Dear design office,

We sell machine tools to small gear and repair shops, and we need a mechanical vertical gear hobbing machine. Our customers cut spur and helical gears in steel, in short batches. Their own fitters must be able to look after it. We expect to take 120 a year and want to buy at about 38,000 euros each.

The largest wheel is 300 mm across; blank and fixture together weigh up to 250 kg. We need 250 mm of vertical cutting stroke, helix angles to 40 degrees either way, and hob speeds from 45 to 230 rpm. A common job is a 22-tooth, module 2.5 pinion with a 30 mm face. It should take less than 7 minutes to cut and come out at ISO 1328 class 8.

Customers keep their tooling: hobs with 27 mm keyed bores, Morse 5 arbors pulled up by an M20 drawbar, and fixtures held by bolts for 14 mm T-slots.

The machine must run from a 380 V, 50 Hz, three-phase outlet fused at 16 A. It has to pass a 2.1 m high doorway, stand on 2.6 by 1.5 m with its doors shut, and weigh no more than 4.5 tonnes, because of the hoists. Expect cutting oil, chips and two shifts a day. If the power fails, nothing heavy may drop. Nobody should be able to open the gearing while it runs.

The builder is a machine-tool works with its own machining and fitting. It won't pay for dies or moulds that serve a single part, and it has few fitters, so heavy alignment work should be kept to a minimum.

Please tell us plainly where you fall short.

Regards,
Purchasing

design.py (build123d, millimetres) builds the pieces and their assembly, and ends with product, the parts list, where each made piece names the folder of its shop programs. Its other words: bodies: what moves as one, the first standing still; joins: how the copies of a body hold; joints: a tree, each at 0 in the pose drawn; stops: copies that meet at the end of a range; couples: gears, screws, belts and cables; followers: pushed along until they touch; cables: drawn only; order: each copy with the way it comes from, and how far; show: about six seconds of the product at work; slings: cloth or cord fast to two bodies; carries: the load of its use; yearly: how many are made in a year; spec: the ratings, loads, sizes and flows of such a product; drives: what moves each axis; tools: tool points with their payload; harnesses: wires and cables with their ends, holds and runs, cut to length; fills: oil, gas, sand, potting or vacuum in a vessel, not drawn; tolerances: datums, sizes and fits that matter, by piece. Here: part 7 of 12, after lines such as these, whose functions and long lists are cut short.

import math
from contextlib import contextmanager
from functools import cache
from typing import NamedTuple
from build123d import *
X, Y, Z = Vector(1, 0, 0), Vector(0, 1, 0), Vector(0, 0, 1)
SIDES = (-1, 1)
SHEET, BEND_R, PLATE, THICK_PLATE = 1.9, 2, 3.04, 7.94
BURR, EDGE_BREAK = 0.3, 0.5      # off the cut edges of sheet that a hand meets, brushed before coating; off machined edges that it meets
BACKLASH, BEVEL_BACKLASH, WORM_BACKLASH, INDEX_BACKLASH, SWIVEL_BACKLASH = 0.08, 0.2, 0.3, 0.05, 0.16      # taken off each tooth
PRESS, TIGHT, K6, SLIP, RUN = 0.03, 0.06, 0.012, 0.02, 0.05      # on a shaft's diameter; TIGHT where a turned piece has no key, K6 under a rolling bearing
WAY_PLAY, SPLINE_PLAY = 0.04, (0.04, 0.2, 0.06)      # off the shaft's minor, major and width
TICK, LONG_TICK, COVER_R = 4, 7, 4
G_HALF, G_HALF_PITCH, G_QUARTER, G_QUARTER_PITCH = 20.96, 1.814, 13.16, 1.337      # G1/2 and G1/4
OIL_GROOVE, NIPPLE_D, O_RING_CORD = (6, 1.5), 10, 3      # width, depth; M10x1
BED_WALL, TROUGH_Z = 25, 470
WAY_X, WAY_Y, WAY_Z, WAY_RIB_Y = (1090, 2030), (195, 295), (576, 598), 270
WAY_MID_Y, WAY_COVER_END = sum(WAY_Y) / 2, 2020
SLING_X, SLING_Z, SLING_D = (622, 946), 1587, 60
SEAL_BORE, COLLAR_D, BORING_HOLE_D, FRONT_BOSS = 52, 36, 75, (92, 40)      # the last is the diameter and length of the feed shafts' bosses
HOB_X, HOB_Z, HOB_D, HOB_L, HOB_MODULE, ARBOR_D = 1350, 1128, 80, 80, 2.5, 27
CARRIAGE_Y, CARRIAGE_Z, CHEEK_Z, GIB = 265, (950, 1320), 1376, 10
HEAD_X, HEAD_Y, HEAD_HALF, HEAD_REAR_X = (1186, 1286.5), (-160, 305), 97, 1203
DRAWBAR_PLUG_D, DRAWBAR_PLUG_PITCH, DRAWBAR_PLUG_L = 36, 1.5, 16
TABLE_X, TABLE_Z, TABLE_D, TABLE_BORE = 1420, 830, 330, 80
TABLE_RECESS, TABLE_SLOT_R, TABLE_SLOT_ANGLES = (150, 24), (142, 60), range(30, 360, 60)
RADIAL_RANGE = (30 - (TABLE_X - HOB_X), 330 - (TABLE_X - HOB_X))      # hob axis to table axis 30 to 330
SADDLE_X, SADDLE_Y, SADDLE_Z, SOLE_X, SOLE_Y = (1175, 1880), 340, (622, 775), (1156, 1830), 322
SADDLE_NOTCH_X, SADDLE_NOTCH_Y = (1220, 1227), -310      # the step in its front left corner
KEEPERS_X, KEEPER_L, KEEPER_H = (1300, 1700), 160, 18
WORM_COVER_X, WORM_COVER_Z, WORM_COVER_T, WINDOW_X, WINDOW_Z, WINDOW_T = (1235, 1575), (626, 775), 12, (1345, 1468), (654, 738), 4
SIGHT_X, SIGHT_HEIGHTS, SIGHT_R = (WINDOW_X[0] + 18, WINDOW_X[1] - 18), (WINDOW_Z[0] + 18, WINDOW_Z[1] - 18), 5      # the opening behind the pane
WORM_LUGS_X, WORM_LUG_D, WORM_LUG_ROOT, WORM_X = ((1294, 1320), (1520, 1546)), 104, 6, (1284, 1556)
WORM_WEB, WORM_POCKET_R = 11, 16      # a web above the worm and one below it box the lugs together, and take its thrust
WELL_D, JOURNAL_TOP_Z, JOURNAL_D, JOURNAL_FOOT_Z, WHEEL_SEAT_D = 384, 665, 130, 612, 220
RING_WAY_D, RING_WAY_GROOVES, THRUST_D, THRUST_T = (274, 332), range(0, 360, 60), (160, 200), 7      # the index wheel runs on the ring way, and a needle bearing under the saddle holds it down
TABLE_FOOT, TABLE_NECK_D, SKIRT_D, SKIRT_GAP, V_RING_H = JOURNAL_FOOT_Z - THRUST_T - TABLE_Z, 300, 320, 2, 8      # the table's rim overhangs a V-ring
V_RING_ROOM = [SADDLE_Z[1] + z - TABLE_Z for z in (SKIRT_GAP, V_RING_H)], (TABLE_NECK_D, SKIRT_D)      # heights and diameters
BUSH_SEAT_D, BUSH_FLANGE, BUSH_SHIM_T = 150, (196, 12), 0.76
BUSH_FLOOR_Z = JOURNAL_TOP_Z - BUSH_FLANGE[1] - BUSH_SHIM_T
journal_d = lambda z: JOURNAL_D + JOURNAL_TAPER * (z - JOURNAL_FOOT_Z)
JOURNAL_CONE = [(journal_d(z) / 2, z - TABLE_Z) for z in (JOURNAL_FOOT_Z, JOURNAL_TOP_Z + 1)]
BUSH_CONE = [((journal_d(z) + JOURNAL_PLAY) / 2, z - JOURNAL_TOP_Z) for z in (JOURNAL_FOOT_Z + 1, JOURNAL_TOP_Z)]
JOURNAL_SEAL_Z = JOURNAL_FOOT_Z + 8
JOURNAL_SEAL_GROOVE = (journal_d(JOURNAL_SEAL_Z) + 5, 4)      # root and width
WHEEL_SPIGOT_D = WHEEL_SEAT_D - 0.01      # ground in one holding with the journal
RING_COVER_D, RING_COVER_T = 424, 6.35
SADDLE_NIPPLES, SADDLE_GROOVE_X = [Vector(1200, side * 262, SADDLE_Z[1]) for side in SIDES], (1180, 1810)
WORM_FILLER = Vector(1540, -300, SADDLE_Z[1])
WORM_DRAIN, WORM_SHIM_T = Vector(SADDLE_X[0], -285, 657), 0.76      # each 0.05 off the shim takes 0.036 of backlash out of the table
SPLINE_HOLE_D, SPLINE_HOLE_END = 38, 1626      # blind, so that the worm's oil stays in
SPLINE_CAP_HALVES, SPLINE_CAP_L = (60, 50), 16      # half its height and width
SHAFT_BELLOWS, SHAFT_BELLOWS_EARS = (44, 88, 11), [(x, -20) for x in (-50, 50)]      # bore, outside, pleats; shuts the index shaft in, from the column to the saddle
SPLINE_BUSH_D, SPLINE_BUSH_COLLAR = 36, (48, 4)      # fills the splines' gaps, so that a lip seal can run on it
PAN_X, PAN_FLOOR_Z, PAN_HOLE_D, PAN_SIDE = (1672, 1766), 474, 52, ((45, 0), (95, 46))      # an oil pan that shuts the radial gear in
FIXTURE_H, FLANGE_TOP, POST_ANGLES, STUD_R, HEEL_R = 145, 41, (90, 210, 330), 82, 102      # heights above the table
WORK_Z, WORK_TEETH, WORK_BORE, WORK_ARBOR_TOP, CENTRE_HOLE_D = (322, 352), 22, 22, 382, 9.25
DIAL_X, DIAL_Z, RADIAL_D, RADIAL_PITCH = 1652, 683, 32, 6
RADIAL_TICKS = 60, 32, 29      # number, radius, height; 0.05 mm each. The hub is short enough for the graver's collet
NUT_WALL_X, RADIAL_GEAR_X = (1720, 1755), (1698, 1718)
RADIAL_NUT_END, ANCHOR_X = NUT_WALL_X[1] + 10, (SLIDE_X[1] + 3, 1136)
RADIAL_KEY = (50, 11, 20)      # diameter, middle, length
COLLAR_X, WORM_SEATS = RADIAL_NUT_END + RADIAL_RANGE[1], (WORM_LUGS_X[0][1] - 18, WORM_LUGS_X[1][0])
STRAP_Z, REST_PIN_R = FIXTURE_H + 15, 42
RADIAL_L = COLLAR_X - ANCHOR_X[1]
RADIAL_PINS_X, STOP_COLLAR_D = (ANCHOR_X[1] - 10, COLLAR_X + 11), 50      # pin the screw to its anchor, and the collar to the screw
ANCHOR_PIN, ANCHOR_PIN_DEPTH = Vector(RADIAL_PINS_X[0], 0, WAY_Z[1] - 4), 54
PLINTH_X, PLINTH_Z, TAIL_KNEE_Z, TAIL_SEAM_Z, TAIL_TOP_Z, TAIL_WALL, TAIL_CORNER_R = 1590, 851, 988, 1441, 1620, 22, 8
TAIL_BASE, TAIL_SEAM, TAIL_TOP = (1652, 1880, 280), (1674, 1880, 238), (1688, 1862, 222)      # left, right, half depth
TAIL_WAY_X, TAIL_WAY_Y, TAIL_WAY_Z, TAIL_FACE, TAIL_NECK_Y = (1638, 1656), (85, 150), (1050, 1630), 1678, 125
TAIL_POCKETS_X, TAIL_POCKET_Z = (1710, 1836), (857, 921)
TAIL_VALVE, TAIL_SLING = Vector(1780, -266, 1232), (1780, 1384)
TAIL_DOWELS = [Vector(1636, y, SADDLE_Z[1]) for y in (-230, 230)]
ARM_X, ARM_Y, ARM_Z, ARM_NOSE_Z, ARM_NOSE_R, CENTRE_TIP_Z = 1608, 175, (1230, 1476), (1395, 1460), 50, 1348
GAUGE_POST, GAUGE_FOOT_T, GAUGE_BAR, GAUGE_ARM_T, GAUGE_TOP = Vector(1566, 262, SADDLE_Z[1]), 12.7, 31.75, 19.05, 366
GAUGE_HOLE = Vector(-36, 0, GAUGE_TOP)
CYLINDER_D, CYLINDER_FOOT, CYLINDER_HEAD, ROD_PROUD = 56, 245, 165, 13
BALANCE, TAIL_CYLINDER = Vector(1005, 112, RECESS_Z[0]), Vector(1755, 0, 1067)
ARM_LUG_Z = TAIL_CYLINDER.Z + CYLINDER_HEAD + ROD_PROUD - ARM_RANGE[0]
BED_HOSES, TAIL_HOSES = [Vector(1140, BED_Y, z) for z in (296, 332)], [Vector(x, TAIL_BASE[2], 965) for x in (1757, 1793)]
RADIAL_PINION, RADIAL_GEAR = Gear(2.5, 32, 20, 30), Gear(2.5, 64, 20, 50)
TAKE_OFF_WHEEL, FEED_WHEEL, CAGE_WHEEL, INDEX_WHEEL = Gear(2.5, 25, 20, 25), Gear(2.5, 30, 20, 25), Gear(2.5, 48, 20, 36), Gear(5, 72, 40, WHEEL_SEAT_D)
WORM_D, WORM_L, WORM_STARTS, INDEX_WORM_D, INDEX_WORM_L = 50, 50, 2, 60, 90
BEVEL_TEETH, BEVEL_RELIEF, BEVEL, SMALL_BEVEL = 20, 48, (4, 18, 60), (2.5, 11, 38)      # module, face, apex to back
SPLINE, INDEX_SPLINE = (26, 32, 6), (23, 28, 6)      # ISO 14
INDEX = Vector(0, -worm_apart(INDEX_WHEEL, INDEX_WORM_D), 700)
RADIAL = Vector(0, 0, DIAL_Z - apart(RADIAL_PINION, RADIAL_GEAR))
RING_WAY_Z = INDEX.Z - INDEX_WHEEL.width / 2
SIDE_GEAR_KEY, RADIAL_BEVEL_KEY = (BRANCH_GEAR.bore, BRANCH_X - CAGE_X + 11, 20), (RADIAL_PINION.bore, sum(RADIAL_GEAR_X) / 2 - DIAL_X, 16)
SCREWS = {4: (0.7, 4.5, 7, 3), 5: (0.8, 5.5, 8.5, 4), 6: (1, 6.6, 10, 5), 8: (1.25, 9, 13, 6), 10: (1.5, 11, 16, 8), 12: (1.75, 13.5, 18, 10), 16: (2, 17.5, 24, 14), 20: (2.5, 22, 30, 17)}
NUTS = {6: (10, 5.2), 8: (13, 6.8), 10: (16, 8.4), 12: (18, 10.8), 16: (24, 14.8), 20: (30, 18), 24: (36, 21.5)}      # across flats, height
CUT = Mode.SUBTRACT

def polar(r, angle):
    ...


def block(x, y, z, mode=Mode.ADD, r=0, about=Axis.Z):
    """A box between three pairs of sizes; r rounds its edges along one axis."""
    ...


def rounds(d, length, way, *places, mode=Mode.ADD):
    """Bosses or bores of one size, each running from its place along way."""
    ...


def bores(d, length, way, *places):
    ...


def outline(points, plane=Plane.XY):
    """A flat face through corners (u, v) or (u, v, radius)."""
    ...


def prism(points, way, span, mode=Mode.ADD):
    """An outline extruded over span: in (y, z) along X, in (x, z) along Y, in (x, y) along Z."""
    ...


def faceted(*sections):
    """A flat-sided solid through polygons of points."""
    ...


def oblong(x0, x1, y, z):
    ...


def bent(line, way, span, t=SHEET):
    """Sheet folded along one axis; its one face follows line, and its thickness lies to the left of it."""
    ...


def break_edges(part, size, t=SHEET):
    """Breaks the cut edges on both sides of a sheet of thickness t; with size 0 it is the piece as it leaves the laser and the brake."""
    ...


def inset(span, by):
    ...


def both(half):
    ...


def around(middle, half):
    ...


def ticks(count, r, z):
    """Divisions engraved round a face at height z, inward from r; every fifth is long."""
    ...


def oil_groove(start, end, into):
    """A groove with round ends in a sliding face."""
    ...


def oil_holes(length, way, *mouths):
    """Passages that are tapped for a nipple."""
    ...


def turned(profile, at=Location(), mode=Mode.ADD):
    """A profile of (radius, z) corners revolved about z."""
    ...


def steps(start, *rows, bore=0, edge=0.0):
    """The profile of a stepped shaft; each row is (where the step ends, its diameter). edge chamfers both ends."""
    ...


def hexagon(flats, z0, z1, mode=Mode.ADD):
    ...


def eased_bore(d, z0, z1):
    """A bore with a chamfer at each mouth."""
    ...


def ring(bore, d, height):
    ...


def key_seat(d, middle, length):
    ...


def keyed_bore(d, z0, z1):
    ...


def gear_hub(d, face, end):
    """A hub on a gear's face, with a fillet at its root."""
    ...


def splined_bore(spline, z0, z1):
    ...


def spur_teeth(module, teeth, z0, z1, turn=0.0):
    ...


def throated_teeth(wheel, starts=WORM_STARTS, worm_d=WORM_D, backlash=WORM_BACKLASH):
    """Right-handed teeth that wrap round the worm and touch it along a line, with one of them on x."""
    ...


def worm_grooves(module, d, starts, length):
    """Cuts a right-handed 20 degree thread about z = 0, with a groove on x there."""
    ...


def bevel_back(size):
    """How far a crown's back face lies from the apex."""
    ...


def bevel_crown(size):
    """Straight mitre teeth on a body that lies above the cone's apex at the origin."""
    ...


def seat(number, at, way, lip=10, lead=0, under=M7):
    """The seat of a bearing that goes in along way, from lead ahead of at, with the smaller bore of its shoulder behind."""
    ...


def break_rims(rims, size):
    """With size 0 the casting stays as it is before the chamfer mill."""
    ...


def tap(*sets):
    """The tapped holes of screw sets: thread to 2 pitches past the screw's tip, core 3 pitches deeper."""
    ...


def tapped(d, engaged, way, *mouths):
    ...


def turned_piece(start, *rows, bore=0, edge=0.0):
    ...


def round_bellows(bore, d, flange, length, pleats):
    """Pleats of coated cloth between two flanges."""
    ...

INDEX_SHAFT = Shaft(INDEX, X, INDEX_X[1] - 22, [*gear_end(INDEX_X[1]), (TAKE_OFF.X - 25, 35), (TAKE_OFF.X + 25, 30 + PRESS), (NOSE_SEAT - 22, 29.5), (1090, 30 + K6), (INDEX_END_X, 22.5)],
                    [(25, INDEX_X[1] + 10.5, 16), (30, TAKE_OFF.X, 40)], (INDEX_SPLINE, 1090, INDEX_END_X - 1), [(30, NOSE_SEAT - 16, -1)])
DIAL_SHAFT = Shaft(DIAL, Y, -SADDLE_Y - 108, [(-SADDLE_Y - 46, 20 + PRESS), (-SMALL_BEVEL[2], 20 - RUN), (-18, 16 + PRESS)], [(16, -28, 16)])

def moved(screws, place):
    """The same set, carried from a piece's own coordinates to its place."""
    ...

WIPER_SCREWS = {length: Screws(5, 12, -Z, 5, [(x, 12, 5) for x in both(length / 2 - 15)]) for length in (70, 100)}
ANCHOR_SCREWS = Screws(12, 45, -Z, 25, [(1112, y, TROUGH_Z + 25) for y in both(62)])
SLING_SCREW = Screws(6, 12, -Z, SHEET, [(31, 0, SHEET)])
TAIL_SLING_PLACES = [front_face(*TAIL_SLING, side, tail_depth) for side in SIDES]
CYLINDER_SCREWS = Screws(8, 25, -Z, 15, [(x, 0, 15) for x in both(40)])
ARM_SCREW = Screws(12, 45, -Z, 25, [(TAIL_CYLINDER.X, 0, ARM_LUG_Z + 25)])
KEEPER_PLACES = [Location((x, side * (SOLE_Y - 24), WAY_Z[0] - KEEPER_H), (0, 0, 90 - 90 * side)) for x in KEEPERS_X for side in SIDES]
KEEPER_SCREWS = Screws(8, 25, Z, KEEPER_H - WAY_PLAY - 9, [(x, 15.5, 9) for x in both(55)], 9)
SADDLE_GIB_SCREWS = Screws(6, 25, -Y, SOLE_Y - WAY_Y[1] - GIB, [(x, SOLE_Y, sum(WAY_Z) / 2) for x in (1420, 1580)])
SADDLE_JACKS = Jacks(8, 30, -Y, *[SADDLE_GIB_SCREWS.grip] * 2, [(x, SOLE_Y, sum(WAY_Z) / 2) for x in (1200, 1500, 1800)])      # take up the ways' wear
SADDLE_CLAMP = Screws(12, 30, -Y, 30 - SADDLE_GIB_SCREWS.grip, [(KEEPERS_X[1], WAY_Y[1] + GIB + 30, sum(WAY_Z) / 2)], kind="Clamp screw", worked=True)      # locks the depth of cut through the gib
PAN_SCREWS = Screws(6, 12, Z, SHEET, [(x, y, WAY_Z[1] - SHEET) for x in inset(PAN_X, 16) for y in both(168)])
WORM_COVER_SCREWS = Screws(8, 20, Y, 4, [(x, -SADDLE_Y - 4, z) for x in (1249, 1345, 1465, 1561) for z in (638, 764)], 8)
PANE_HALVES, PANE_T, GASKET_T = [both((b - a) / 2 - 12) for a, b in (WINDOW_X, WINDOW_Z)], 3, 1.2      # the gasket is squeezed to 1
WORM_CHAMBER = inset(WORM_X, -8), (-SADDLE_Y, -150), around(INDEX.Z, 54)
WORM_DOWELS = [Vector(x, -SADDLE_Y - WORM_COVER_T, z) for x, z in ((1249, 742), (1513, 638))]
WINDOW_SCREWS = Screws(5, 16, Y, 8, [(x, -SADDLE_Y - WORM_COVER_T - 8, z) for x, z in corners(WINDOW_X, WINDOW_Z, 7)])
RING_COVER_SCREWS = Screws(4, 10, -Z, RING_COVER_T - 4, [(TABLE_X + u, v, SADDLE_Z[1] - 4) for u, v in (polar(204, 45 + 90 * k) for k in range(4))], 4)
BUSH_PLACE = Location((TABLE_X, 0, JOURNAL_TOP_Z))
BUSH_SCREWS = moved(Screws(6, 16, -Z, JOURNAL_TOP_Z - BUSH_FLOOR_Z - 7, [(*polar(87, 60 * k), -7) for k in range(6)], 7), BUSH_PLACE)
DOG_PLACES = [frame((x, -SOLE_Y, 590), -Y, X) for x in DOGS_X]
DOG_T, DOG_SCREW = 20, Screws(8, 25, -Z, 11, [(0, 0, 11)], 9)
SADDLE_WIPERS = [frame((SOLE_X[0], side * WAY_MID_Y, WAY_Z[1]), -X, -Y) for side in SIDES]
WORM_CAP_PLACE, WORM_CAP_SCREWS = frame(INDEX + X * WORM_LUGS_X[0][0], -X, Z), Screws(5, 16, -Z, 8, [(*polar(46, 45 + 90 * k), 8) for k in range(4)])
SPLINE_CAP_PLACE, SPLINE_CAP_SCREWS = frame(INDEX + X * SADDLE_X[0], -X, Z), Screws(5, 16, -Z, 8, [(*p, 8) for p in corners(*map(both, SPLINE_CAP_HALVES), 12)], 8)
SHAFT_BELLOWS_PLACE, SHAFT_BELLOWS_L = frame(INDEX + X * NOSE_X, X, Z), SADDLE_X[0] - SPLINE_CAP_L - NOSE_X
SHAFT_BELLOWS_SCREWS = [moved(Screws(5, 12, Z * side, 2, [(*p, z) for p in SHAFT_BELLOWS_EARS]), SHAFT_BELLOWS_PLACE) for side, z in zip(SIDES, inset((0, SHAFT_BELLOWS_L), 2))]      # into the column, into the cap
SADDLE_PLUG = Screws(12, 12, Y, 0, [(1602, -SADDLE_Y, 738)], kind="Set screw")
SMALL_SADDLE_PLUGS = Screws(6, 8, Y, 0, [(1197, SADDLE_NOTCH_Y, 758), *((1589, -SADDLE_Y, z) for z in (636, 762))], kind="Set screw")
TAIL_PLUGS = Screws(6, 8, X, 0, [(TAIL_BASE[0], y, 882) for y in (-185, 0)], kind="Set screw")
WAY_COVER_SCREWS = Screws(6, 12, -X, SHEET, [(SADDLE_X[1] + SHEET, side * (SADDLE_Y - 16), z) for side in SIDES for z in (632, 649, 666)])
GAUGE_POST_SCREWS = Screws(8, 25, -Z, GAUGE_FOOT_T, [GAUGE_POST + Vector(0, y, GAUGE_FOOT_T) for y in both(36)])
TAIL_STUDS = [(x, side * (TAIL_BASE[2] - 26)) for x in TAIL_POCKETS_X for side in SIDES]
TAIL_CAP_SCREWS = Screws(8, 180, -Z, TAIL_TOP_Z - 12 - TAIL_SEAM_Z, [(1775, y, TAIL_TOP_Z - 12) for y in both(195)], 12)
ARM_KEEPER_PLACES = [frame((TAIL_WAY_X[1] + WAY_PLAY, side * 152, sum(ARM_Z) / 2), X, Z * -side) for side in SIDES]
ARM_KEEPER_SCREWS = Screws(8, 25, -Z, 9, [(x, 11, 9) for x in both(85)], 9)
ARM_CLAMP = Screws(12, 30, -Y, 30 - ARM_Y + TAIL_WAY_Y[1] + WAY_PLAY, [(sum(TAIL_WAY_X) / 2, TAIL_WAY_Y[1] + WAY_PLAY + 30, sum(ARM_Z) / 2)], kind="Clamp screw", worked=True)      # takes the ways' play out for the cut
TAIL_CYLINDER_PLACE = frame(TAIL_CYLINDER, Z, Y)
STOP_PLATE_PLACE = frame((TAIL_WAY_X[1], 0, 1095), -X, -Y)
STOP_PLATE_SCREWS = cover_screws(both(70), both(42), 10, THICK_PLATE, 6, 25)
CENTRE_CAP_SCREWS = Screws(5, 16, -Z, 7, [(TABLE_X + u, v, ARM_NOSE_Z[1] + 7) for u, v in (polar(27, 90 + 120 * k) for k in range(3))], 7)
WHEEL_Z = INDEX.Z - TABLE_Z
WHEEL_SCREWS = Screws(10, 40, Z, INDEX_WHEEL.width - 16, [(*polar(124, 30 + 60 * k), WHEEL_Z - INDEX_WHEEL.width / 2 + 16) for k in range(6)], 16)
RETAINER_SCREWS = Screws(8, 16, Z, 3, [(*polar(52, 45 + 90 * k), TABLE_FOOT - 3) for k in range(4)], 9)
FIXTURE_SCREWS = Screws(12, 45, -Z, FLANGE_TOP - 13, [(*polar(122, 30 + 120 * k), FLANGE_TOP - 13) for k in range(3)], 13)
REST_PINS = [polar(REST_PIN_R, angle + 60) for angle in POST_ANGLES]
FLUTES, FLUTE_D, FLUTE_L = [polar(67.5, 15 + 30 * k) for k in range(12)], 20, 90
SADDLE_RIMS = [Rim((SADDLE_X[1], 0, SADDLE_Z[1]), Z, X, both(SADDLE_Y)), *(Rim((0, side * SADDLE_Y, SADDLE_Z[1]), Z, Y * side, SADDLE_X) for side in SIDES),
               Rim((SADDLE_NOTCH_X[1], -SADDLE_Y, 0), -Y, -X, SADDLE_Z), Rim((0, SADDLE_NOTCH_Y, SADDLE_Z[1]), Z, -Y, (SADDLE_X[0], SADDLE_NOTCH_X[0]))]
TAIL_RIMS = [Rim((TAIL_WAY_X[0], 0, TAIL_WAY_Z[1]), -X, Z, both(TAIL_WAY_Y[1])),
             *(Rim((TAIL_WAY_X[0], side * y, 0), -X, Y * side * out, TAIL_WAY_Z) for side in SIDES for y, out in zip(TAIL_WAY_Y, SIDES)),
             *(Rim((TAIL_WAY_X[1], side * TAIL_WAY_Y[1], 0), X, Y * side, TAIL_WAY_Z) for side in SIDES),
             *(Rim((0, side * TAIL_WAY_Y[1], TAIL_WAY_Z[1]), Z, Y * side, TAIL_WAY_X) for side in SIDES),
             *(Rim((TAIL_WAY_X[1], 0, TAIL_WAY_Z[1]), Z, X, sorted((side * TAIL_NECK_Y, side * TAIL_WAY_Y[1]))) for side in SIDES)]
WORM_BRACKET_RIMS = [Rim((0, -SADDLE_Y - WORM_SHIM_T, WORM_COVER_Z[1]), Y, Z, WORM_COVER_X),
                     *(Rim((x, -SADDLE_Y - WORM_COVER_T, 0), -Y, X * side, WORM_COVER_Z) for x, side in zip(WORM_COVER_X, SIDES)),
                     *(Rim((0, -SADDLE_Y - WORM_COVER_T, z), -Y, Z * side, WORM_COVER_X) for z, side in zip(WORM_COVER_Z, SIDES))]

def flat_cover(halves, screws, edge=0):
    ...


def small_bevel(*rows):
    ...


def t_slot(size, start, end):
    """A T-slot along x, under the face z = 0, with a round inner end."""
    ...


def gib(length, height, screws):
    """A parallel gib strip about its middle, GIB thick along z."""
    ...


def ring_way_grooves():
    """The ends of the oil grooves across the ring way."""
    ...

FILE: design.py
def make_saddle(edge=EDGE_BREAK):
    (x0, x1), (z0, z1) = SADDLE_X, SADDLE_Z
    axis = lambda z: (TABLE_X, 0, z)
    with BuildPart() as part:
        prism([(x0, SADDLE_NOTCH_Y, 8), (SADDLE_NOTCH_X[0], SADDLE_NOTCH_Y), (SADDLE_NOTCH_X[1], -SADDLE_Y), (x1, -SADDLE_Y, 6), (x1, SADDLE_Y, 6), (x0, SADDLE_Y, 8)], Z, SADDLE_Z)
        block(SOLE_X, both(SOLE_Y), (WAY_Z[0] - WAY_PLAY, z0))
        block(SOLE_X, (-WAY_Y[1] - WAY_PLAY, WAY_Y[1] + GIB), (WAY_Z[0] - 1, WAY_Z[1]), CUT)
        # The inside: a cored room behind the wheel's well, the well, the worm's chamber, the rooms of the radial drive
        block((x0 + 45, DIAL_X), (110, SADDLE_Y - 45), (z0 + 14, z1 - 24), CUT, r=12)
        rounds(WELL_D + 44, z1 - z0, Z, axis(z0))
        bores(WELL_D, z1 - JOURNAL_TOP_Z + 6, -Z, axis(z1))
        bores(RING_COVER_D + 1, RING_COVER_T, -Z, axis(z1))
        bores(BUSH_SEAT_D, 70, -Z, axis(JOURNAL_TOP_Z))
        bores(BUSH_FLANGE[0] + 2, JOURNAL_TOP_Z - BUSH_FLOOR_Z, Z, axis(BUSH_FLOOR_Z))
        bores(THRUST_D[1] + 10, JOURNAL_FOOT_Z - WAY_Z[1], Z, axis(WAY_Z[1]))
        block(*WORM_CHAMBER, CUT, r=10, about=Axis.Y)
        turned(steps(WORM_CHAMBER[2][0], (RING_WAY_Z, RING_WAY_D[1]), bore=RING_WAY_D[0]), Location(axis(0)))
        for ends in ring_way_grooves():
            oil_groove(*ends, -Z)
        bores(G_HALF, 16, X, WORM_DRAIN)
        bores(G_HALF - G_HALF_PITCH, WORM_X[0] + 4 - x0, X, WORM_DRAIN)
        for room in ((DIAL_X - 30, NUT_WALL_X[0]), (NUT_WALL_X[1], x1 - 22)):
            block(room, both(SADDLE_Y - 45), (z0 + 14, z1 - 24), CUT, r=12)
            block(room, both(150), (WAY_Z[1], z0 + 14), CUT, r=12)
        rounds(2 * SPLINE_HOLE_D, 16, X, INDEX_SHAFT.point(DIAL_X - 30))
        bores(SPLINE_HOLE_D, SPLINE_HOLE_END - x0, X, INDEX_SHAFT.point(x0))
        block((DIAL_X - 30, DIAL_X + 25), (-70, -SMALL_BEVEL[2]), (DIAL_Z - 25, z1 - 24))
        prism([(-60, WAY_Z[1]), (-48, RADIAL.Z - 48), (48, RADIAL.Z - 48), (60, WAY_Z[1])], X, NUT_WALL_X)
        bores(44, 45, Y, DIAL_SHAFT.point(-SADDLE_Y))
        bores(20, 40, Y, DIAL_SHAFT.point(-75))
        bores(16, 35, X, (NUT_WALL_X[0], 0, DIAL_Z))
        bores(60, 35, X, RADIAL + X * NUT_WALL_X[0])
        bores(6, WORM_COVER_T + 16, Y, *WORM_DOWELS)
        bores(G_HALF, 22, -X, (x1, 0, DIAL_Z))
        bores(G_HALF, z1 - WORM_CHAMBER[2][1], -Z, WORM_FILLER)
        oil_holes(z1 - WAY_Z[1], -Z, *SADDLE_NIPPLES)
        for nipple in SADDLE_NIPPLES:
            oil_groove(*(Vector(x, nipple.Y, WAY_Z[1]) for x in SADDLE_GROOVE_X), Z)
        SADDLE_GIB_SCREWS.clearance()
        SADDLE_JACKS.holes()
        bores(SADDLE_CLAMP.d, SADDLE_GIB_SCREWS.grip, -Y, *((x, SOLE_Y, z) for x, _, z in SADDLE_CLAMP.seats))
        bores(16, 24, -Z, *TAIL_DOWELS)
        tap(WORM_COVER_SCREWS, BUSH_SCREWS, RING_COVER_SCREWS, WAY_COVER_SCREWS, GAUGE_POST_SCREWS, SADDLE_PLUG, SMALL_SADDLE_PLUGS, PAN_SCREWS, moved(SPLINE_CAP_SCREWS, SPLINE_CAP_PLACE),
            *(moved(KEEPER_SCREWS, p) for p in KEEPER_PLACES), *(moved(DOG_SCREW, p) for p in DOG_PLACES), *(moved(WIPER_SCREWS[100], p) for p in SADDLE_WIPERS))
        rounds(48, 40, -Z, *((x, y, z1) for x, y in TAIL_STUDS))
        tapped(16, 24, -Z, *((x, y, z1) for x, y in TAIL_STUDS))
        break_rims(SADDLE_RIMS, edge)
    return part.part


def make_keeper():
    with BuildPart() as part:
        block(both(KEEPER_L / 2), both(24), (0, KEEPER_H - WAY_PLAY))
        KEEPER_SCREWS.clearance()
    return part.part


def make_saddle_gib():
    return gib(SOLE_X[1] - SOLE_X[0] - 14, WAY_Z[1] - WAY_Z[0] - 0.5, SADDLE_GIB_SCREWS)


def make_worm_bracket(edge=EDGE_BREAK):
    front, back, (left, right) = -SADDLE_Y - WORM_COVER_T, -SADDLE_Y - WORM_SHIM_T, WORM_LUGS_X
    (x0, x1), heights = (left[0], right[1]), around(INDEX.Z, WORM_LUG_D / 2)
    toe, heel = inset((x0, x1), -WORM_LUG_ROOT - 1)
    with BuildPart() as part:
        block(WORM_COVER_X, (front, back), WORM_COVER_Z, r=COVER_R, about=Axis.Y)
        prism([(toe, back - 1), (heel, back - 1), (heel, back), (x1, back, WORM_LUG_ROOT), (x1, INDEX.Y), (x0, INDEX.Y), (x0, back, WORM_LUG_ROOT), (toe, back)], Z, heights)
        block((left[1], right[0]), (back, INDEX.Y), inset(heights, WORM_WEB), CUT, r=WORM_POCKET_R, about=Axis.Y)
        for lug in WORM_LUGS_X:
            rounds(WORM_LUG_D, lug[1] - lug[0], X, INDEX_SHAFT.point(lug[0]))
        seat(7208, INDEX_SHAFT.point(right[0]), X, lead=right[0] - x0, under=0)
        block(SIGHT_X, (front, back), SIGHT_HEIGHTS, CUT, r=SIGHT_R, about=Axis.Y)
        WORM_COVER_SCREWS.clearance()
        bores(6, WORM_COVER_T, Y, *WORM_DOWELS)
        tap(WINDOW_SCREWS, moved(WORM_CAP_SCREWS, WORM_CAP_PLACE))
        WORM_COVER_SCREWS.break_mouths(edge)
        break_rims(WORM_BRACKET_RIMS, edge)
    return part.part


def make_worm_shim():      # sets the index worm's backlash
    span = -SADDLE_Y - WORM_SHIM_T, -SADDLE_Y
    with BuildPart() as part:
        block(WORM_COVER_X, span, WORM_COVER_Z, r=COVER_R, about=Axis.Y)
        block(WORM_CHAMBER[0], span, WORM_CHAMBER[2], CUT, r=10, about=Axis.Y)
        WORM_COVER_SCREWS.clearance()
        bores(SCREWS[6][1], WORM_COVER_T, Y, *WORM_DOWELS)
    return part.part


def make_worm_cap():      # its spigot is faced to take the end play out of the worm's bearings
    with BuildPart() as part:
        turned(steps(WORM_LUGS_X[0][0] - WORM_SEATS[0], (0, 80 - SLIP), (WORM_CAP_SCREWS.grip, WORM_LUG_D), bore=68, edge=0.5))
        WORM_CAP_SCREWS.clearance()
    return part.part


def make_window_frame():
    back = -SADDLE_Y - WORM_COVER_T
    with BuildPart() as part:
        block(WINDOW_X, (back - 8, back), WINDOW_Z, r=4, about=Axis.Y)
        block(inset(WINDOW_X, 15), (back - 8, back), inset(WINDOW_Z, 15), CUT, r=3, about=Axis.Y)
        block(inset(WINDOW_X, 11.8), (back - WINDOW_T, back), inset(WINDOW_Z, 11.8), CUT, r=3, about=Axis.Y)
        WINDOW_SCREWS.clearance()
    return part.part


def make_window():
    with BuildPart() as part:
        block(*PANE_HALVES, (WINDOW_T - PANE_T, WINDOW_T), r=3)
    return part.part


def make_window_gasket():
    with BuildPart() as part:
        block(*PANE_HALVES, (0, GASKET_T), r=3)
        block(*(inset(span, 5.5) for span in PANE_HALVES), (0, GASKET_T), CUT, r=SIGHT_R)
    return part.part


def make_index_worm():
    start, end = (x - TABLE_X for x in WORM_X)
    module = INDEX_WHEEL.module
    with BuildPart() as part:
        turned(steps(-INDEX_WORM_L / 2, (INDEX_WORM_L / 2, INDEX_WORM_D + 2 * module)))
        worm_grooves(module, INDEX_WORM_D, 1, INDEX_WORM_L)
        turned(steps(start, (WORM_SEATS[0] + 18 - TABLE_X, 40 + K6), (WORM_SEATS[1] - TABLE_X, 46), (end, 40 + K6), edge=1))
        splined_bore(INDEX_SPLINE, start, start + 70)
        bores(30, end - start - 70, -Z, Z * end)
    return part.part

def make_index_wheel():
    with BuildPart() as part:
        throated_teeth(INDEX_WHEEL, 1, INDEX_WORM_D, INDEX_BACKLASH)
        bores(INDEX_WHEEL.bore, INDEX_WHEEL.width, Z, Z * -INDEX_WHEEL.width / 2)
        moved(WHEEL_SCREWS, Location(Z * -WHEEL_Z)).clearance()
    return part.part


def make_table():
    (skirt, roof), _ = V_RING_ROOM
    with BuildPart() as part:
        turned(steps(TABLE_FOOT, (JOURNAL_CONE[1][1], JOURNAL_D), (WHEEL_Z + INDEX_WHEEL.width / 2, WHEEL_SPIGOT_D), (skirt, TABLE_NECK_D), (0, TABLE_D), bore=TABLE_BORE, edge=1.5))
        turned([*JOURNAL_CONE, *((TABLE_BORE / 2, z) for _, z in reversed(JOURNAL_CONE))])
        turned(steps(skirt, (roof, SKIRT_D), bore=TABLE_NECK_D), mode=CUT)
        bores(*TABLE_RECESS, -Z, (0, 0, 0))
        add([cut.rotate(Axis.Z, angle) for angle in TABLE_SLOT_ANGLES for cut in t_slot(14, *TABLE_SLOT_R)], mode=CUT)      # T-slot 14
        tap(WHEEL_SCREWS, RETAINER_SCREWS)
    return part.part


def make_table_bush():
    (root, width), (flange_d, flange_t), foot = JOURNAL_SEAL_GROOVE, BUSH_FLANGE, BUSH_CONE[0][1]
    with BuildPart() as part:
        turned([BUSH_CONE[0], *steps(foot, (-flange_t, BUSH_SEAT_D + K6), (0, flange_d), edge=1)[1:-1], BUSH_CONE[1]])
        bores(root, width, Z, Z * (JOURNAL_SEAL_Z - JOURNAL_TOP_Z - width / 2))
        moved(BUSH_SCREWS, BUSH_PLACE.inverse()).clearance()
    return part.part


def make_bush_shim():
    with BuildPart() as part:
        turned(steps(0, (BUSH_SHIM_T, BUSH_FLANGE[0]), bore=BUSH_SEAT_D + 2))
        bores(SCREWS[BUSH_SCREWS.d][1], BUSH_SHIM_T, Z, *((x - TABLE_X, y, 0) for x, y, _ in BUSH_SCREWS.seats))
    return part.part


def make_journal_seal():
    with BuildPart() as part:
        Torus((journal_d(JOURNAL_SEAL_Z) + JOURNAL_SEAL_GROOVE[0]) / 4, O_RING_CORD / 2)
    return part.part


def make_v_ring():      # stretched over the table's neck, with its lip bent on the ring cover
    r = TABLE_NECK_D / 2 - 0.5
    with BuildPart() as part:
        turned([(r, V_RING_H), (r, 2.5), (r + 2, 2.5), (r + 6, -0.3), (r + 6.7, 0.5), (r + 3, 3.5), (r + 6.7, 4.5), (r + 6.7, V_RING_H)])
    return part.part


def make_gear_pan():
    half = [*((y, PAN_FLOOR_Z + z) for y, z in PAN_SIDE), (PAN_SIDE[1][0], WAY_Z[1] - SHEET), (180, WAY_Z[1] - SHEET)]
    with BuildPart() as part:
        bent([(-y, z) for y, z in reversed(half)] + half, X, PAN_X)
        PAN_SCREWS.clearance()
    return part.part


def make_pan_end():
    half = [*((y, PAN_FLOOR_Z + z, BEND_R + SHEET) for y, z in PAN_SIDE), (PAN_SIDE[1][0], WAY_Z[1] - 1, 2)]
    with BuildPart() as part:
        prism([(-y, *rest) for y, *rest in reversed(half)] + half, X, (0, SHEET))
        bores(PAN_HOLE_D, SHEET, X, RADIAL)
    return part.part


def make_screw_bellows():      # 890 of cloth, for 794 with the saddle back; packed with grease
    return round_bellows(34, 57, 62, PAN_X[0] - SHEET - ANCHOR_X[1], 38)


def make_shaft_bellows():      # 440 of cloth, for 337 with the saddle back; 32 when shut, for 37 with the saddle in
    bore, d, pleats = SHAFT_BELLOWS
    with BuildPart() as part:
        add(round_bellows(bore, d, d, SHAFT_BELLOWS_L, pleats))
        for z in (0, SHAFT_BELLOWS_L - 2):
            with BuildSketch(Plane.XY.offset(z)):
                for ear in map(Vector, SHAFT_BELLOWS_EARS):
                    SlotCenterPoint(ear * 0.85, ear, 16)
            extrude(amount=2)
        for screws in SHAFT_BELLOWS_SCREWS:
            moved(screws, SHAFT_BELLOWS_PLACE.inverse()).clearance()
    return part.part


def make_spline_cap():
    d, t = SPLINE_BUSH_COLLAR
    with BuildPart() as part:
        block(*map(both, SPLINE_CAP_HALVES), (0, SPLINE_CAP_L), r=10)
        bores(SPLINE_BUSH_D + 0.5, SPLINE_CAP_L, Z, (0, 0, 0))
        bores(d + 1, t, Z, (0, 0, 0))
        bores(SEAL_BORE, 7, -Z, Z * SPLINE_CAP_L)
        SPLINE_CAP_SCREWS.clearance()
        tap(moved(SHAFT_BELLOWS_SCREWS[1], SPLINE_CAP_PLACE.inverse()))
    return part.part


def make_spline_bush():
    d, t = SPLINE_BUSH_COLLAR
    with BuildPart() as part:
        turned(steps(0.1, (t - 0.1, d), (SPLINE_CAP_L + 1, SPLINE_BUSH_D), edge=0.5))
        splined_bore(INDEX_SPLINE, 0, SPLINE_CAP_L + 1)
    return part.part


def make_retainer():      # its face is ground at assembly to preload the needle bearing, and again as the ring way wears
    with BuildPart() as part:
        turned(steps(TABLE_FOOT - 12, (TABLE_FOOT, THRUST_D[1] + 2), (TABLE_FOOT + THRUST_T - 0.5, THRUST_D[0] - 0.2), bore=TABLE_BORE))      # the spigot guides the needles' cage
        bores(JOURNAL_D + 4, THRUST_T, Z, Z * TABLE_FOOT)
        RETAINER_SCREWS.clearance()
    return part.part


def make_ring_cover(edge=BURR):
    screws = moved(RING_COVER_SCREWS, Location((-TABLE_X, 0, -SADDLE_Z[1])))
    with BuildPart() as part:
        turned(steps(-RING_COVER_T, (0, RING_COVER_D), bore=TABLE_NECK_D + 2, edge=edge))
        screws.clearance()
        screws.break_mouths(edge)
    return part.part


def make_fixture():
    with BuildPart() as part:
        turned([(45, -5), (TABLE_RECESS[0] / 2 - 0.1, -5), (TABLE_RECESS[0] / 2 - 0.1, 0), (130, 0), (130, 11), (144, 11), (144, FLANGE_TOP, 4), (66, FLANGE_TOP), (66, FLANGE_TOP + 9), (61, FLANGE_TOP + 9), (61, FIXTURE_H),
                (25, FIXTURE_H), (25, FIXTURE_H - 30), (45, FIXTURE_H - 30)])
        bores(FLUTE_D, FLUTE_L, -Z, *((*p, FIXTURE_H) for p in FLUTES))
        FIXTURE_SCREWS.clearance()
        tapped(12, 20, -Z, *((*polar(r, a), FLANGE_TOP) for a in POST_ANGLES for r in (STUD_R, HEEL_R)))
    return part.part


def make_heel_post():
    return turned_piece(-18, (-3.2, 12), (0, 9.4), (STRAP_Z - FLANGE_TOP, 26), edge=1)


def make_strap():
    with BuildPart() as part:
        prism([(44, 0), (114, 0), (114, 14), (56, 14), (44, 7)], Y, both(14))
        bores(SCREWS[12][1], 14, Z, (STUD_R, 0, 0))
    return part.part


def make_rest_pin():
    return turned_piece(-12, (-2.7, 10), (0, 7.7), (54, 18), edge=1)


def make_work_arbor():
    with BuildPart() as part:
        turned(steps(FIXTURE_H - 25, (FIXTURE_H, 50 - SLIP), (STRAP_Z, 116), (STRAP_Z + 40, 56), (WORK_Z[0], 34), (WORK_Z[1] + 4, WORK_BORE - SLIP), (WORK_Z[1] + 8, 16.4), (WORK_ARBOR_TOP, 20), edge=1))
        turned([(0, WORK_ARBOR_TOP - CENTRE_HOLE_D / 2 / math.tan(math.radians(30))), (CENTRE_HOLE_D / 2, WORK_ARBOR_TOP), (0, WORK_ARBOR_TOP)], mode=CUT)      # 60 degree centre
        bores(10, 15, Z, *((x, y, FIXTURE_H) for x, y in REST_PINS))
    return part.part


def make_work_collar():
    return ring(WORK_BORE, 34, 6)


def make_work_gear():
    with BuildPart() as part:
        spur_teeth(HOB_MODULE, WORK_TEETH, 0, WORK_Z[1] - WORK_Z[0])
        bores(WORK_BORE, WORK_Z[1] - WORK_Z[0], Z, (0, 0, 0))
    return part.part


def make_dial_housing():
    with BuildPart() as part:
        turned([(10, -40), (21, -40), (22 + TIGHT / 2, -39), (22 + TIGHT / 2, 0), (52, 0), (52, 12), (40, 30), (36, 45.8), (10, 45.8)])
    return part.part


def make_radial_dial():
    with BuildPart() as part:
        turned([(0, 0), (33, 0), (33, RADIAL_TICKS[2]), (21, RADIAL_TICKS[2]), (21, 46, 3), (0, 46)])
        eased_bore(20, 0, 46)
        ticks(*RADIAL_TICKS)
    return part.part


def make_dial_bevel():
    with BuildPart() as part:
        add(bevel_crown(SMALL_BEVEL))
        gear_hub(32, bevel_back(SMALL_BEVEL), SMALL_BEVEL[2] - 0.1)
        keyed_bore(16, 0, SMALL_BEVEL[2])
    return part.part


def make_radial_bevel():
    with BuildPart() as part:
        small_bevel((RADIAL_GEAR_X[0] - DIAL_X, 38), (NUT_WALL_X[0] - DIAL_X - 0.1, 30 + PRESS))
        key_seat(*RADIAL_BEVEL_KEY)
        bores(16, 80, Z, (0, 0, 0))
    return part.part


def make_radial_gear():
    with BuildPart() as part:
        spur_teeth(RADIAL_GEAR.module, RADIAL_GEAR.teeth, 0, RADIAL_GEAR.width)
        gear_hub(74, RADIAL_GEAR.width, NUT_WALL_X[0] - RADIAL_GEAR_X[0] - 0.1)      # bears on the saddle's wall
        keyed_bore(RADIAL_GEAR.bore, 0, NUT_WALL_X[0] - RADIAL_GEAR_X[0])
    return part.part


def make_radial_stud():
    return turned_piece(DIAL_X + 20 - NUT_WALL_X[0], (0, 16 - RUN), (35, 16 + PRESS), (39, 24), edge=0.5)


def make_radial_nut():
    with BuildPart() as part:
        turned(steps(-12, (-2, 50), (0.5, 47.7), (RADIAL_GEAR.width + 1.9, 50 + TIGHT), (NUT_WALL_X[1] + 0.1 - RADIAL_GEAR_X[0], 60 - RUN), (RADIAL_NUT_END - RADIAL_GEAR_X[0], 74), bore=RADIAL_D))
        key_seat(*RADIAL_KEY)
    return part.part


def make_radial_screw():
    with BuildPart() as part:
        turned(steps(-40, (-5, 24), (0, 19.6), (RADIAL_L, RADIAL_D), (RADIAL_L + 4, 16.4), (RADIAL_L + 20, 20), edge=1))
        bores(6, RADIAL_D, X, *((-RADIAL_D / 2, 0, x - ANCHOR_X[1]) for x in RADIAL_PINS_X))
    return part.part


def make_stop_collar():
    with BuildPart() as part:
        turned(steps(0, (18, STOP_COLLAR_D), bore=20))
        bores(6, STOP_COLLAR_D, X, (-STOP_COLLAR_D / 2, 0, RADIAL_PINS_X[1] - COLLAR_X))
    return part.part


def make_anchor():
    with BuildPart() as part:
        half = [(80, TROUGH_Z), (80, TROUGH_Z + 25), (40, TROUGH_Z + 25, 10), (40, WAY_Z[1] - 4)]
        prism(half + [(-y, *rest) for y, *rest in reversed(half)], X, ANCHOR_X)
        block((ANCHOR_X[0], SOLE_X[0] + RADIAL_RANGE[0]), both(40), (TROUGH_Z, SADDLE_Z[0] - 4))      # stops the saddle
        bores(24, 48, -X, RADIAL + X * ANCHOR_X[1])
        bores(6, ANCHOR_PIN_DEPTH, -Z, ANCHOR_PIN)
        ANCHOR_SCREWS.clearance()
    return part.part


def make_dog():
    with BuildPart() as part:
        prism([(-19, 12), (-19, -24), (-7, -31), (7, -31), (19, -24), (19, 12)], Z, (0, DOG_T))
        DOG_SCREW.clearance()
    return part.part


def make_way_cover(edge=BURR):
    top, start = WAY_Z[1] + 5, SADDLE_X[1] + SHEET + BEND_R
    with BuildPart() as part:
        bent([(-322, WAY_Z[0] - 4), (-WAY_Y[1] - 2, top), (WAY_Y[1] + 2, top), (322, WAY_Z[0] - 4)], X, (start + 4, WAY_COVER_END))
        bent([(SADDLE_X[1], 665), (SADDLE_X[1], top), (start + 10, top)], Y, both(WAY_Y[1] - 10))
        for side in SIDES:      # ears for the screws
            block((SADDLE_X[1], SADDLE_X[1] + SHEET), (side * (WAY_Y[1] - 30), side * (SADDLE_Y - 7)), (SADDLE_Z[0], 676), r=4, about=Axis.X)
        break_edges(part, edge)
        WAY_COVER_SCREWS.clearance()
    return part.part


def make_gauge_foot():
    with BuildPart() as part:
        block(both(22), both(48), (0, GAUGE_FOOT_T), r=8)
        moved(GAUGE_POST_SCREWS, Location(-GAUGE_POST)).clearance()
    return part.part


def make_gauge_post():
    with BuildPart() as part:
        block(both(GAUGE_BAR / 2), both(GAUGE_BAR / 2), (GAUGE_FOOT_T, GAUGE_TOP))
    return part.part


def make_gauge_arm():
    with BuildPart() as part:
        block((-48, -GAUGE_BAR / 2), both(GAUGE_BAR / 2), (GAUGE_TOP - GAUGE_ARM_T, GAUGE_TOP))
        bores(8, GAUGE_ARM_T, -Z, GAUGE_HOLE)      # takes a dial gauge's stem
    return part.part


# ---------------------------------------------------------------- tailstock

def tail_skin(*rows, wall=0.0):
    """The tailstock's tapering body through rows of (size, height), with its corners rounded."""
    section = lambda size, z: outline([(x, y, TAIL_CORNER_R) for x, y, _ in oblong(size[0] + wall, size[1] - wall, size[2] - wall, z)], Plane.XY.offset(z)).outer_wire()
    return Solid.make_loft([section(*row) for row in rows], ruled=True)


def make_tail_column(edge=EDGE_BREAK):
    top = TAIL_SEAM_Z - 18
    with BuildPart() as part:
        block((PLINTH_X, TAIL_BASE[1]), both(TAIL_BASE[2]), (SADDLE_Z[1], PLINTH_Z), r=TAIL_CORNER_R)
        add(tail_skin((TAIL_BASE, PLINTH_Z), (TAIL_BASE, TAIL_KNEE_Z), (TAIL_SEAM, TAIL_SEAM_Z)))
        rounds(92, 26, Y, TAIL_VALVE)
        block((PLINTH_X, TAIL_FACE), both(ARM_Y + 10), (TAIL_WAY_Z[0] - 5, TAIL_SEAM_Z), CUT)
        # The inside
        inner = lambda size, z: oblong(TAIL_FACE + TAIL_WALL, size[1] - TAIL_WALL, size[2] - TAIL_WALL, z)
        add(faceted(oblong(TAIL_FACE + TAIL_WALL, TAIL_BASE[1] - TAIL_WALL, TAIL_BASE[2] - 75, SADDLE_Z[1]), oblong(TAIL_FACE + TAIL_WALL, TAIL_BASE[1] - TAIL_WALL, TAIL_BASE[2] - 75, TAIL_POCKET_Z[1] + 15),
                    inner(TAIL_BASE, TAIL_KNEE_Z), inner(TAIL_SEAM, top)), mode=CUT)
        block((TAIL_FACE + 10, TAIL_BASE[1] - 10), both(TAIL_BASE[2] - 20), (TAIL_CYLINDER.Z - 24, TAIL_CYLINDER.Z))
        bores(CYLINDER_D + 2, 24, -Z, TAIL_CYLINDER)
        block((TAIL_FACE + TAIL_WALL, TAIL_SEAM[1] - TAIL_WALL), both(150), (top, TAIL_SEAM_Z), CUT, r=15)
        block((TAIL_WAY_X[1], TAIL_TOP[0]), both(TAIL_NECK_Y), TAIL_WAY_Z)
        for side in SIDES:
            block(TAIL_WAY_X, (side * TAIL_WAY_Y[0], side * TAIL_WAY_Y[1]), TAIL_WAY_Z)
            for x in TAIL_POCKETS_X:
                block(around(x, 29), (side * TAIL_BASE[2], side * (TAIL_BASE[2] - 52)), TAIL_POCKET_Z, CUT, r=4, about=Axis.Y)
        block((TAIL_WAY_X[1], TAIL_FACE + TAIL_WALL), both(42), (1142, TAIL_WAY_Z[1]), CUT)      # the slot of the arm's lug
        bores(17.5, TAIL_POCKET_Z[0] - SADDLE_Z[1], Z, *((x, y, SADDLE_Z[1]) for x, y in TAIL_STUDS))
        bores(16, PLINTH_Z - SADDLE_Z[1], Z, *TAIL_DOWELS)
        bores(42, 50, Y, TAIL_VALVE)
        bores(20, 15, -Y, *TAIL_HOSES)      # for the hoses' glands
        bores(18.5, 70, -Y, *TAIL_HOSES)
        bores(60, 24, -Z, TAIL_CYLINDER + Y * -140)
        for place in TAIL_SLING_PLACES:
            bores(SLING_D - 12, TAIL_WALL + 6, -Plane(place).z_dir, place.position)
        tap(TAIL_CAP_SCREWS, TAIL_PLUGS, moved(STOP_PLATE_SCREWS, STOP_PLATE_PLACE), moved(CYLINDER_SCREWS, TAIL_CYLINDER_PLACE), *(moved(SLING_SCREW, p) for p in TAIL_SLING_PLACES))
        break_rims(TAIL_RIMS, edge)
    return part.part


def make_tail_cap(edge=BURR):
    with BuildPart() as part:
        add(tail_skin((TAIL_SEAM, TAIL_SEAM_Z), (TAIL_TOP, TAIL_TOP_Z)))
        add(tail_skin((TAIL_SEAM, TAIL_SEAM_Z), (TAIL_TOP, TAIL_TOP_Z - 9), wall=9), mode=CUT)
        rounds(28, TAIL_TOP_Z - TAIL_SEAM_Z, Z, *((x, y, TAIL_SEAM_Z) for x, y, _ in TAIL_CAP_SCREWS.seats))
        block((PLINTH_X, TAIL_FACE), both(ARM_Y + 10), (TAIL_SEAM_Z, TAIL_TOP_Z), CUT)
        block((PLINTH_X, TAIL_TOP[0] + 1), both(TAIL_NECK_Y + 1), (TAIL_SEAM_Z, TAIL_TOP_Z), CUT)
        block((PLINTH_X, TAIL_TOP[0] + 12), both(TAIL_NECK_Y + 1), (TAIL_SEAM_Z, TAIL_TOP_Z - 9), CUT)
        TAIL_CAP_SCREWS.stepped_clearance()
        TAIL_CAP_SCREWS.break_mouths(edge)
    return part.part


def make_stop_plate():
    return flat_cover((both(70), both(42)), STOP_PLATE_SCREWS)


ARM_GROOVE_R, ARM_GROOVE_Y, ARM_GROOVE_Z = 4, inset(TAIL_WAY_Y, 15), (ARM_Z[0] + 25, ARM_Z[1] + 5)


def make_arm(edge=EDGE_BREAK):
    nose, (z0, z1) = TABLE_X - ARM_NOSE_R, ARM_Z
    with BuildPart() as part:
        with BuildSketch(Plane.XZ) as side_view:
            with BuildLine():
                Polyline((TABLE_X + 10, ARM_NOSE_Z[0]), (nose, ARM_NOSE_Z[0]), (nose, ARM_NOSE_Z[1]), (TABLE_X + 70, ARM_NOSE_Z[1]), (ARM_X, z1), (ARM_X, z0))
                ThreePointArc((ARM_X, z0), (1532, 1346), (TABLE_X + 10, ARM_NOSE_Z[0]))
            make_face()
        extrude(amount=ARM_Y, both=True)
        with BuildSketch() as plan:
            with BuildLine():
                (dx, dy) = polar(ARM_NOSE_R, 123)
                Polyline((TABLE_X + dx, dy), (ARM_X, ARM_Y), (ARM_X, -ARM_Y), (TABLE_X + dx, -dy))
                ThreePointArc((TABLE_X + dx, -dy), (nose, 0), (TABLE_X + dx, dy))
            make_face()
        extrude(amount=z1, mode=Mode.INTERSECT)
        if edge:      # filed off the nose's milled top
            chamfer([e for e in part.edges() if abs(e.center().Z - ARM_NOSE_Z[1]) < 0.01 and e.center().X < TABLE_X + 60], edge)
        prism([(1486, -72, 10), (ARM_X - 14, -136, 10), (ARM_X - 14, 136, 10), (1486, 72, 10)], Z, (z0, ARM_NOSE_Z[1] - 18), CUT)
        block((ARM_X, TAIL_WAY_X[0]), both(ARM_Y), ARM_Z)
        for side in SIDES:
            block((TAIL_WAY_X[0], TAIL_WAY_X[1] + WAY_PLAY), (side * (TAIL_WAY_Y[1] + WAY_PLAY), side * ARM_Y), ARM_Z)
        for side in SIDES:      # slanting oil grooves, open at the top
            foot, mouth = (Vector(TAIL_WAY_X[0] + ARM_GROOVE_R - OIL_GROOVE[1], side * y, z) for y, z in zip(ARM_GROOVE_Y, ARM_GROOVE_Z))
            length = (mouth - foot).length
            turned([(0, 0), (ARM_GROOVE_R, 0, ARM_GROOVE_R - 0.5), (ARM_GROOVE_R, length), (0, length)], Plane(foot, z_dir=mouth - foot).location, CUT)
        block((TAIL_WAY_X[0], TAIL_CYLINDER.X + 25), both(30), (ARM_LUG_Z, ARM_LUG_Z + 25))
        seat(7004, Vector(TABLE_X, 0, ARM_NOSE_Z[0]), Z, 50, 10)      # back to back; the lower one takes the centre's thrust
        seat(7004, Vector(TABLE_X, 0, ARM_NOSE_Z[1]), -Z)
        bores(ARM_CLAMP.d, ARM_CLAMP.length - ARM_CLAMP.grip, -Y, *((x, ARM_Y, z) for x, _, z in ARM_CLAMP.seats))
        ARM_SCREW.clearance()
        tap(CENTRE_CAP_SCREWS, *(moved(ARM_KEEPER_SCREWS, place) for place in ARM_KEEPER_PLACES))
    return part.part


def make_arm_keeper():
    with BuildPart() as part:
        block(both((ARM_Z[1] - ARM_Z[0]) / 2), both(23), (0, 18))
        ARM_KEEPER_SCREWS.clearance()
    return part.part


def make_centre():
    cone, tip, top = 16 / math.tan(math.radians(30)), CENTRE_TIP_Z - ARM_NOSE_Z[0], ARM_NOSE_Z[1] - ARM_NOSE_Z[0]
    with BuildPart() as part:
        turned([(0, tip + 1), (math.tan(math.radians(30)), tip + 1), (16, tip + cone), (16, -4), (13, -4), (13, 0), (10 + K6 / 2, 0), (10 + K6 / 2, top - 2), (9.2, top - 2), (9.2, top), (10, top), (10, top + 6.5),
                (9.5, top + 7), (0, top + 7)])
    return part.part


def make_centre_cap():
    with BuildPart() as part:
        turned([(0, 8), (18, 8), (18, 0), (35, 0), (35, 14, 3), (0, 14)])
        moved(CENTRE_CAP_SCREWS, Location((-TABLE_X, 0, -ARM_NOSE_Z[1]))).clearance()
    return part.part

def make_hand_valve():
    with BuildPart() as part:
        turned([(0, -60), (21, -60), (21, 0), (42, 0), (42, 14), (34, 26), (16.1, 26), (16.1, 4), (0, 4)])
    return part.part


def make_valve_spool():
    with BuildPart() as part:
        turned(steps(4.1, (42, 32), edge=2))
        rounds(8, 68, X, (0, 0, 33))
    return part.part


def make_valve_knob():
    with BuildPart() as part:
        turned([(0, 0), (7, 0), (12, 18, 10), (9, 34, 6), (0, 34)])
        bores(8, 14, Z, (0, 0, 0))
    return part.part


# ---------------------------------------------------------------- standard parts

def make_screw(d, length):
    _, _, head, socket = SCREWS[d]
    with BuildPart() as part:
        turned([(0, -length), (d / 2 - 0.6, -length), (d / 2, 0.6 - length), (d / 2, 0), (head / 2, 0), (head / 2, 0.9 * d), (head / 2 - 0.1 * d, d), (0, d)])
        hexagon(socket, 0.45 * d, d, CUT)
    return part.part


def make_bolt(d, length, head):
    with BuildPart() as part:
        turned([(0, -length), (d / 2 - 0.6, -length), (d / 2, 0.6 - length), (d / 2, 0), (0, 0)])
        hexagon(NUTS[d][0], 0, head)
    return part.part


def make_nut(d):
    with BuildPart() as part:
        hexagon(NUTS[d][0], 0, NUTS[d][1])
        bores(d, NUTS[d][1], Z, (0, 0, 0))
    return part.part


def make_rod(d, length):
    return turned_piece(-length, (0, d), edge=0.6)


def make_set_screw(d, length):
    with BuildPart() as part:
        turned(steps(-length, (0, d), edge=0.6))
        hexagon(d / 2, -d / 2, 0, CUT)
    return part.part


def make_levelling_screw():
    with BuildPart() as part:
        turned(steps(-60, (0, 20), edge=1))
        hexagon(10, -10, 0, CUT)
    return part.part


def make_dowel(d, length):
    return turned_piece(0, (length, d), edge=0.1 * d)


def make_locknut(d, outside, width):
    with BuildPart() as part:
        turned(steps(0, (width, outside), bore=d))
        for side in SIDES:
            block((side * (outside / 2 - 2), side * outside), both(2.5), (0, width), CUT)
            block(both(2.5), (side * (outside / 2 - 2), side * outside), (0, width), CUT)
    return part.part


def make_plug():
    with BuildPart() as part:
        turned(steps(-12, (0, G_HALF), (5, 29), edge=1))
        hexagon(10, -3, 5, CUT)
    return part.part


def make_dipstick():
    with BuildPart() as part:
        add(make_plug())
        rounds(4, HEAD_HALF, -Z, Z * -12)
    return part.part


def make_drawbar_plug():
    with BuildPart() as part:
        turned(steps(-DRAWBAR_PLUG_L, (0, DRAWBAR_PLUG_D), (5, 44), edge=1))
        hexagon(19, -5.5, 5, CUT)
    return part.part


def make_sight_glass():
    with BuildPart() as part:
        turned(steps(-10, (0, G_HALF)))
        hexagon(27, 0, 8)
        bores(18, 2, -Z, (0, 0, 8))
    return part.part


def make_breather():
    with BuildPart() as part:
        turned(steps(-10, (8, G_HALF), (20, 30), edge=1))
        hexagon(27, 0, 8)
    return part.part


def make_nipple():
    with BuildPart() as part:
        turned([(0, -6), (NIPPLE_D / 2, -6), (NIPPLE_D / 2, 3), (2.4, 3), (2.4, 7), (3.25, 8.5), (2.2, 12), (0, 12)])
        hexagon(11, 0, 3)
    return part.part
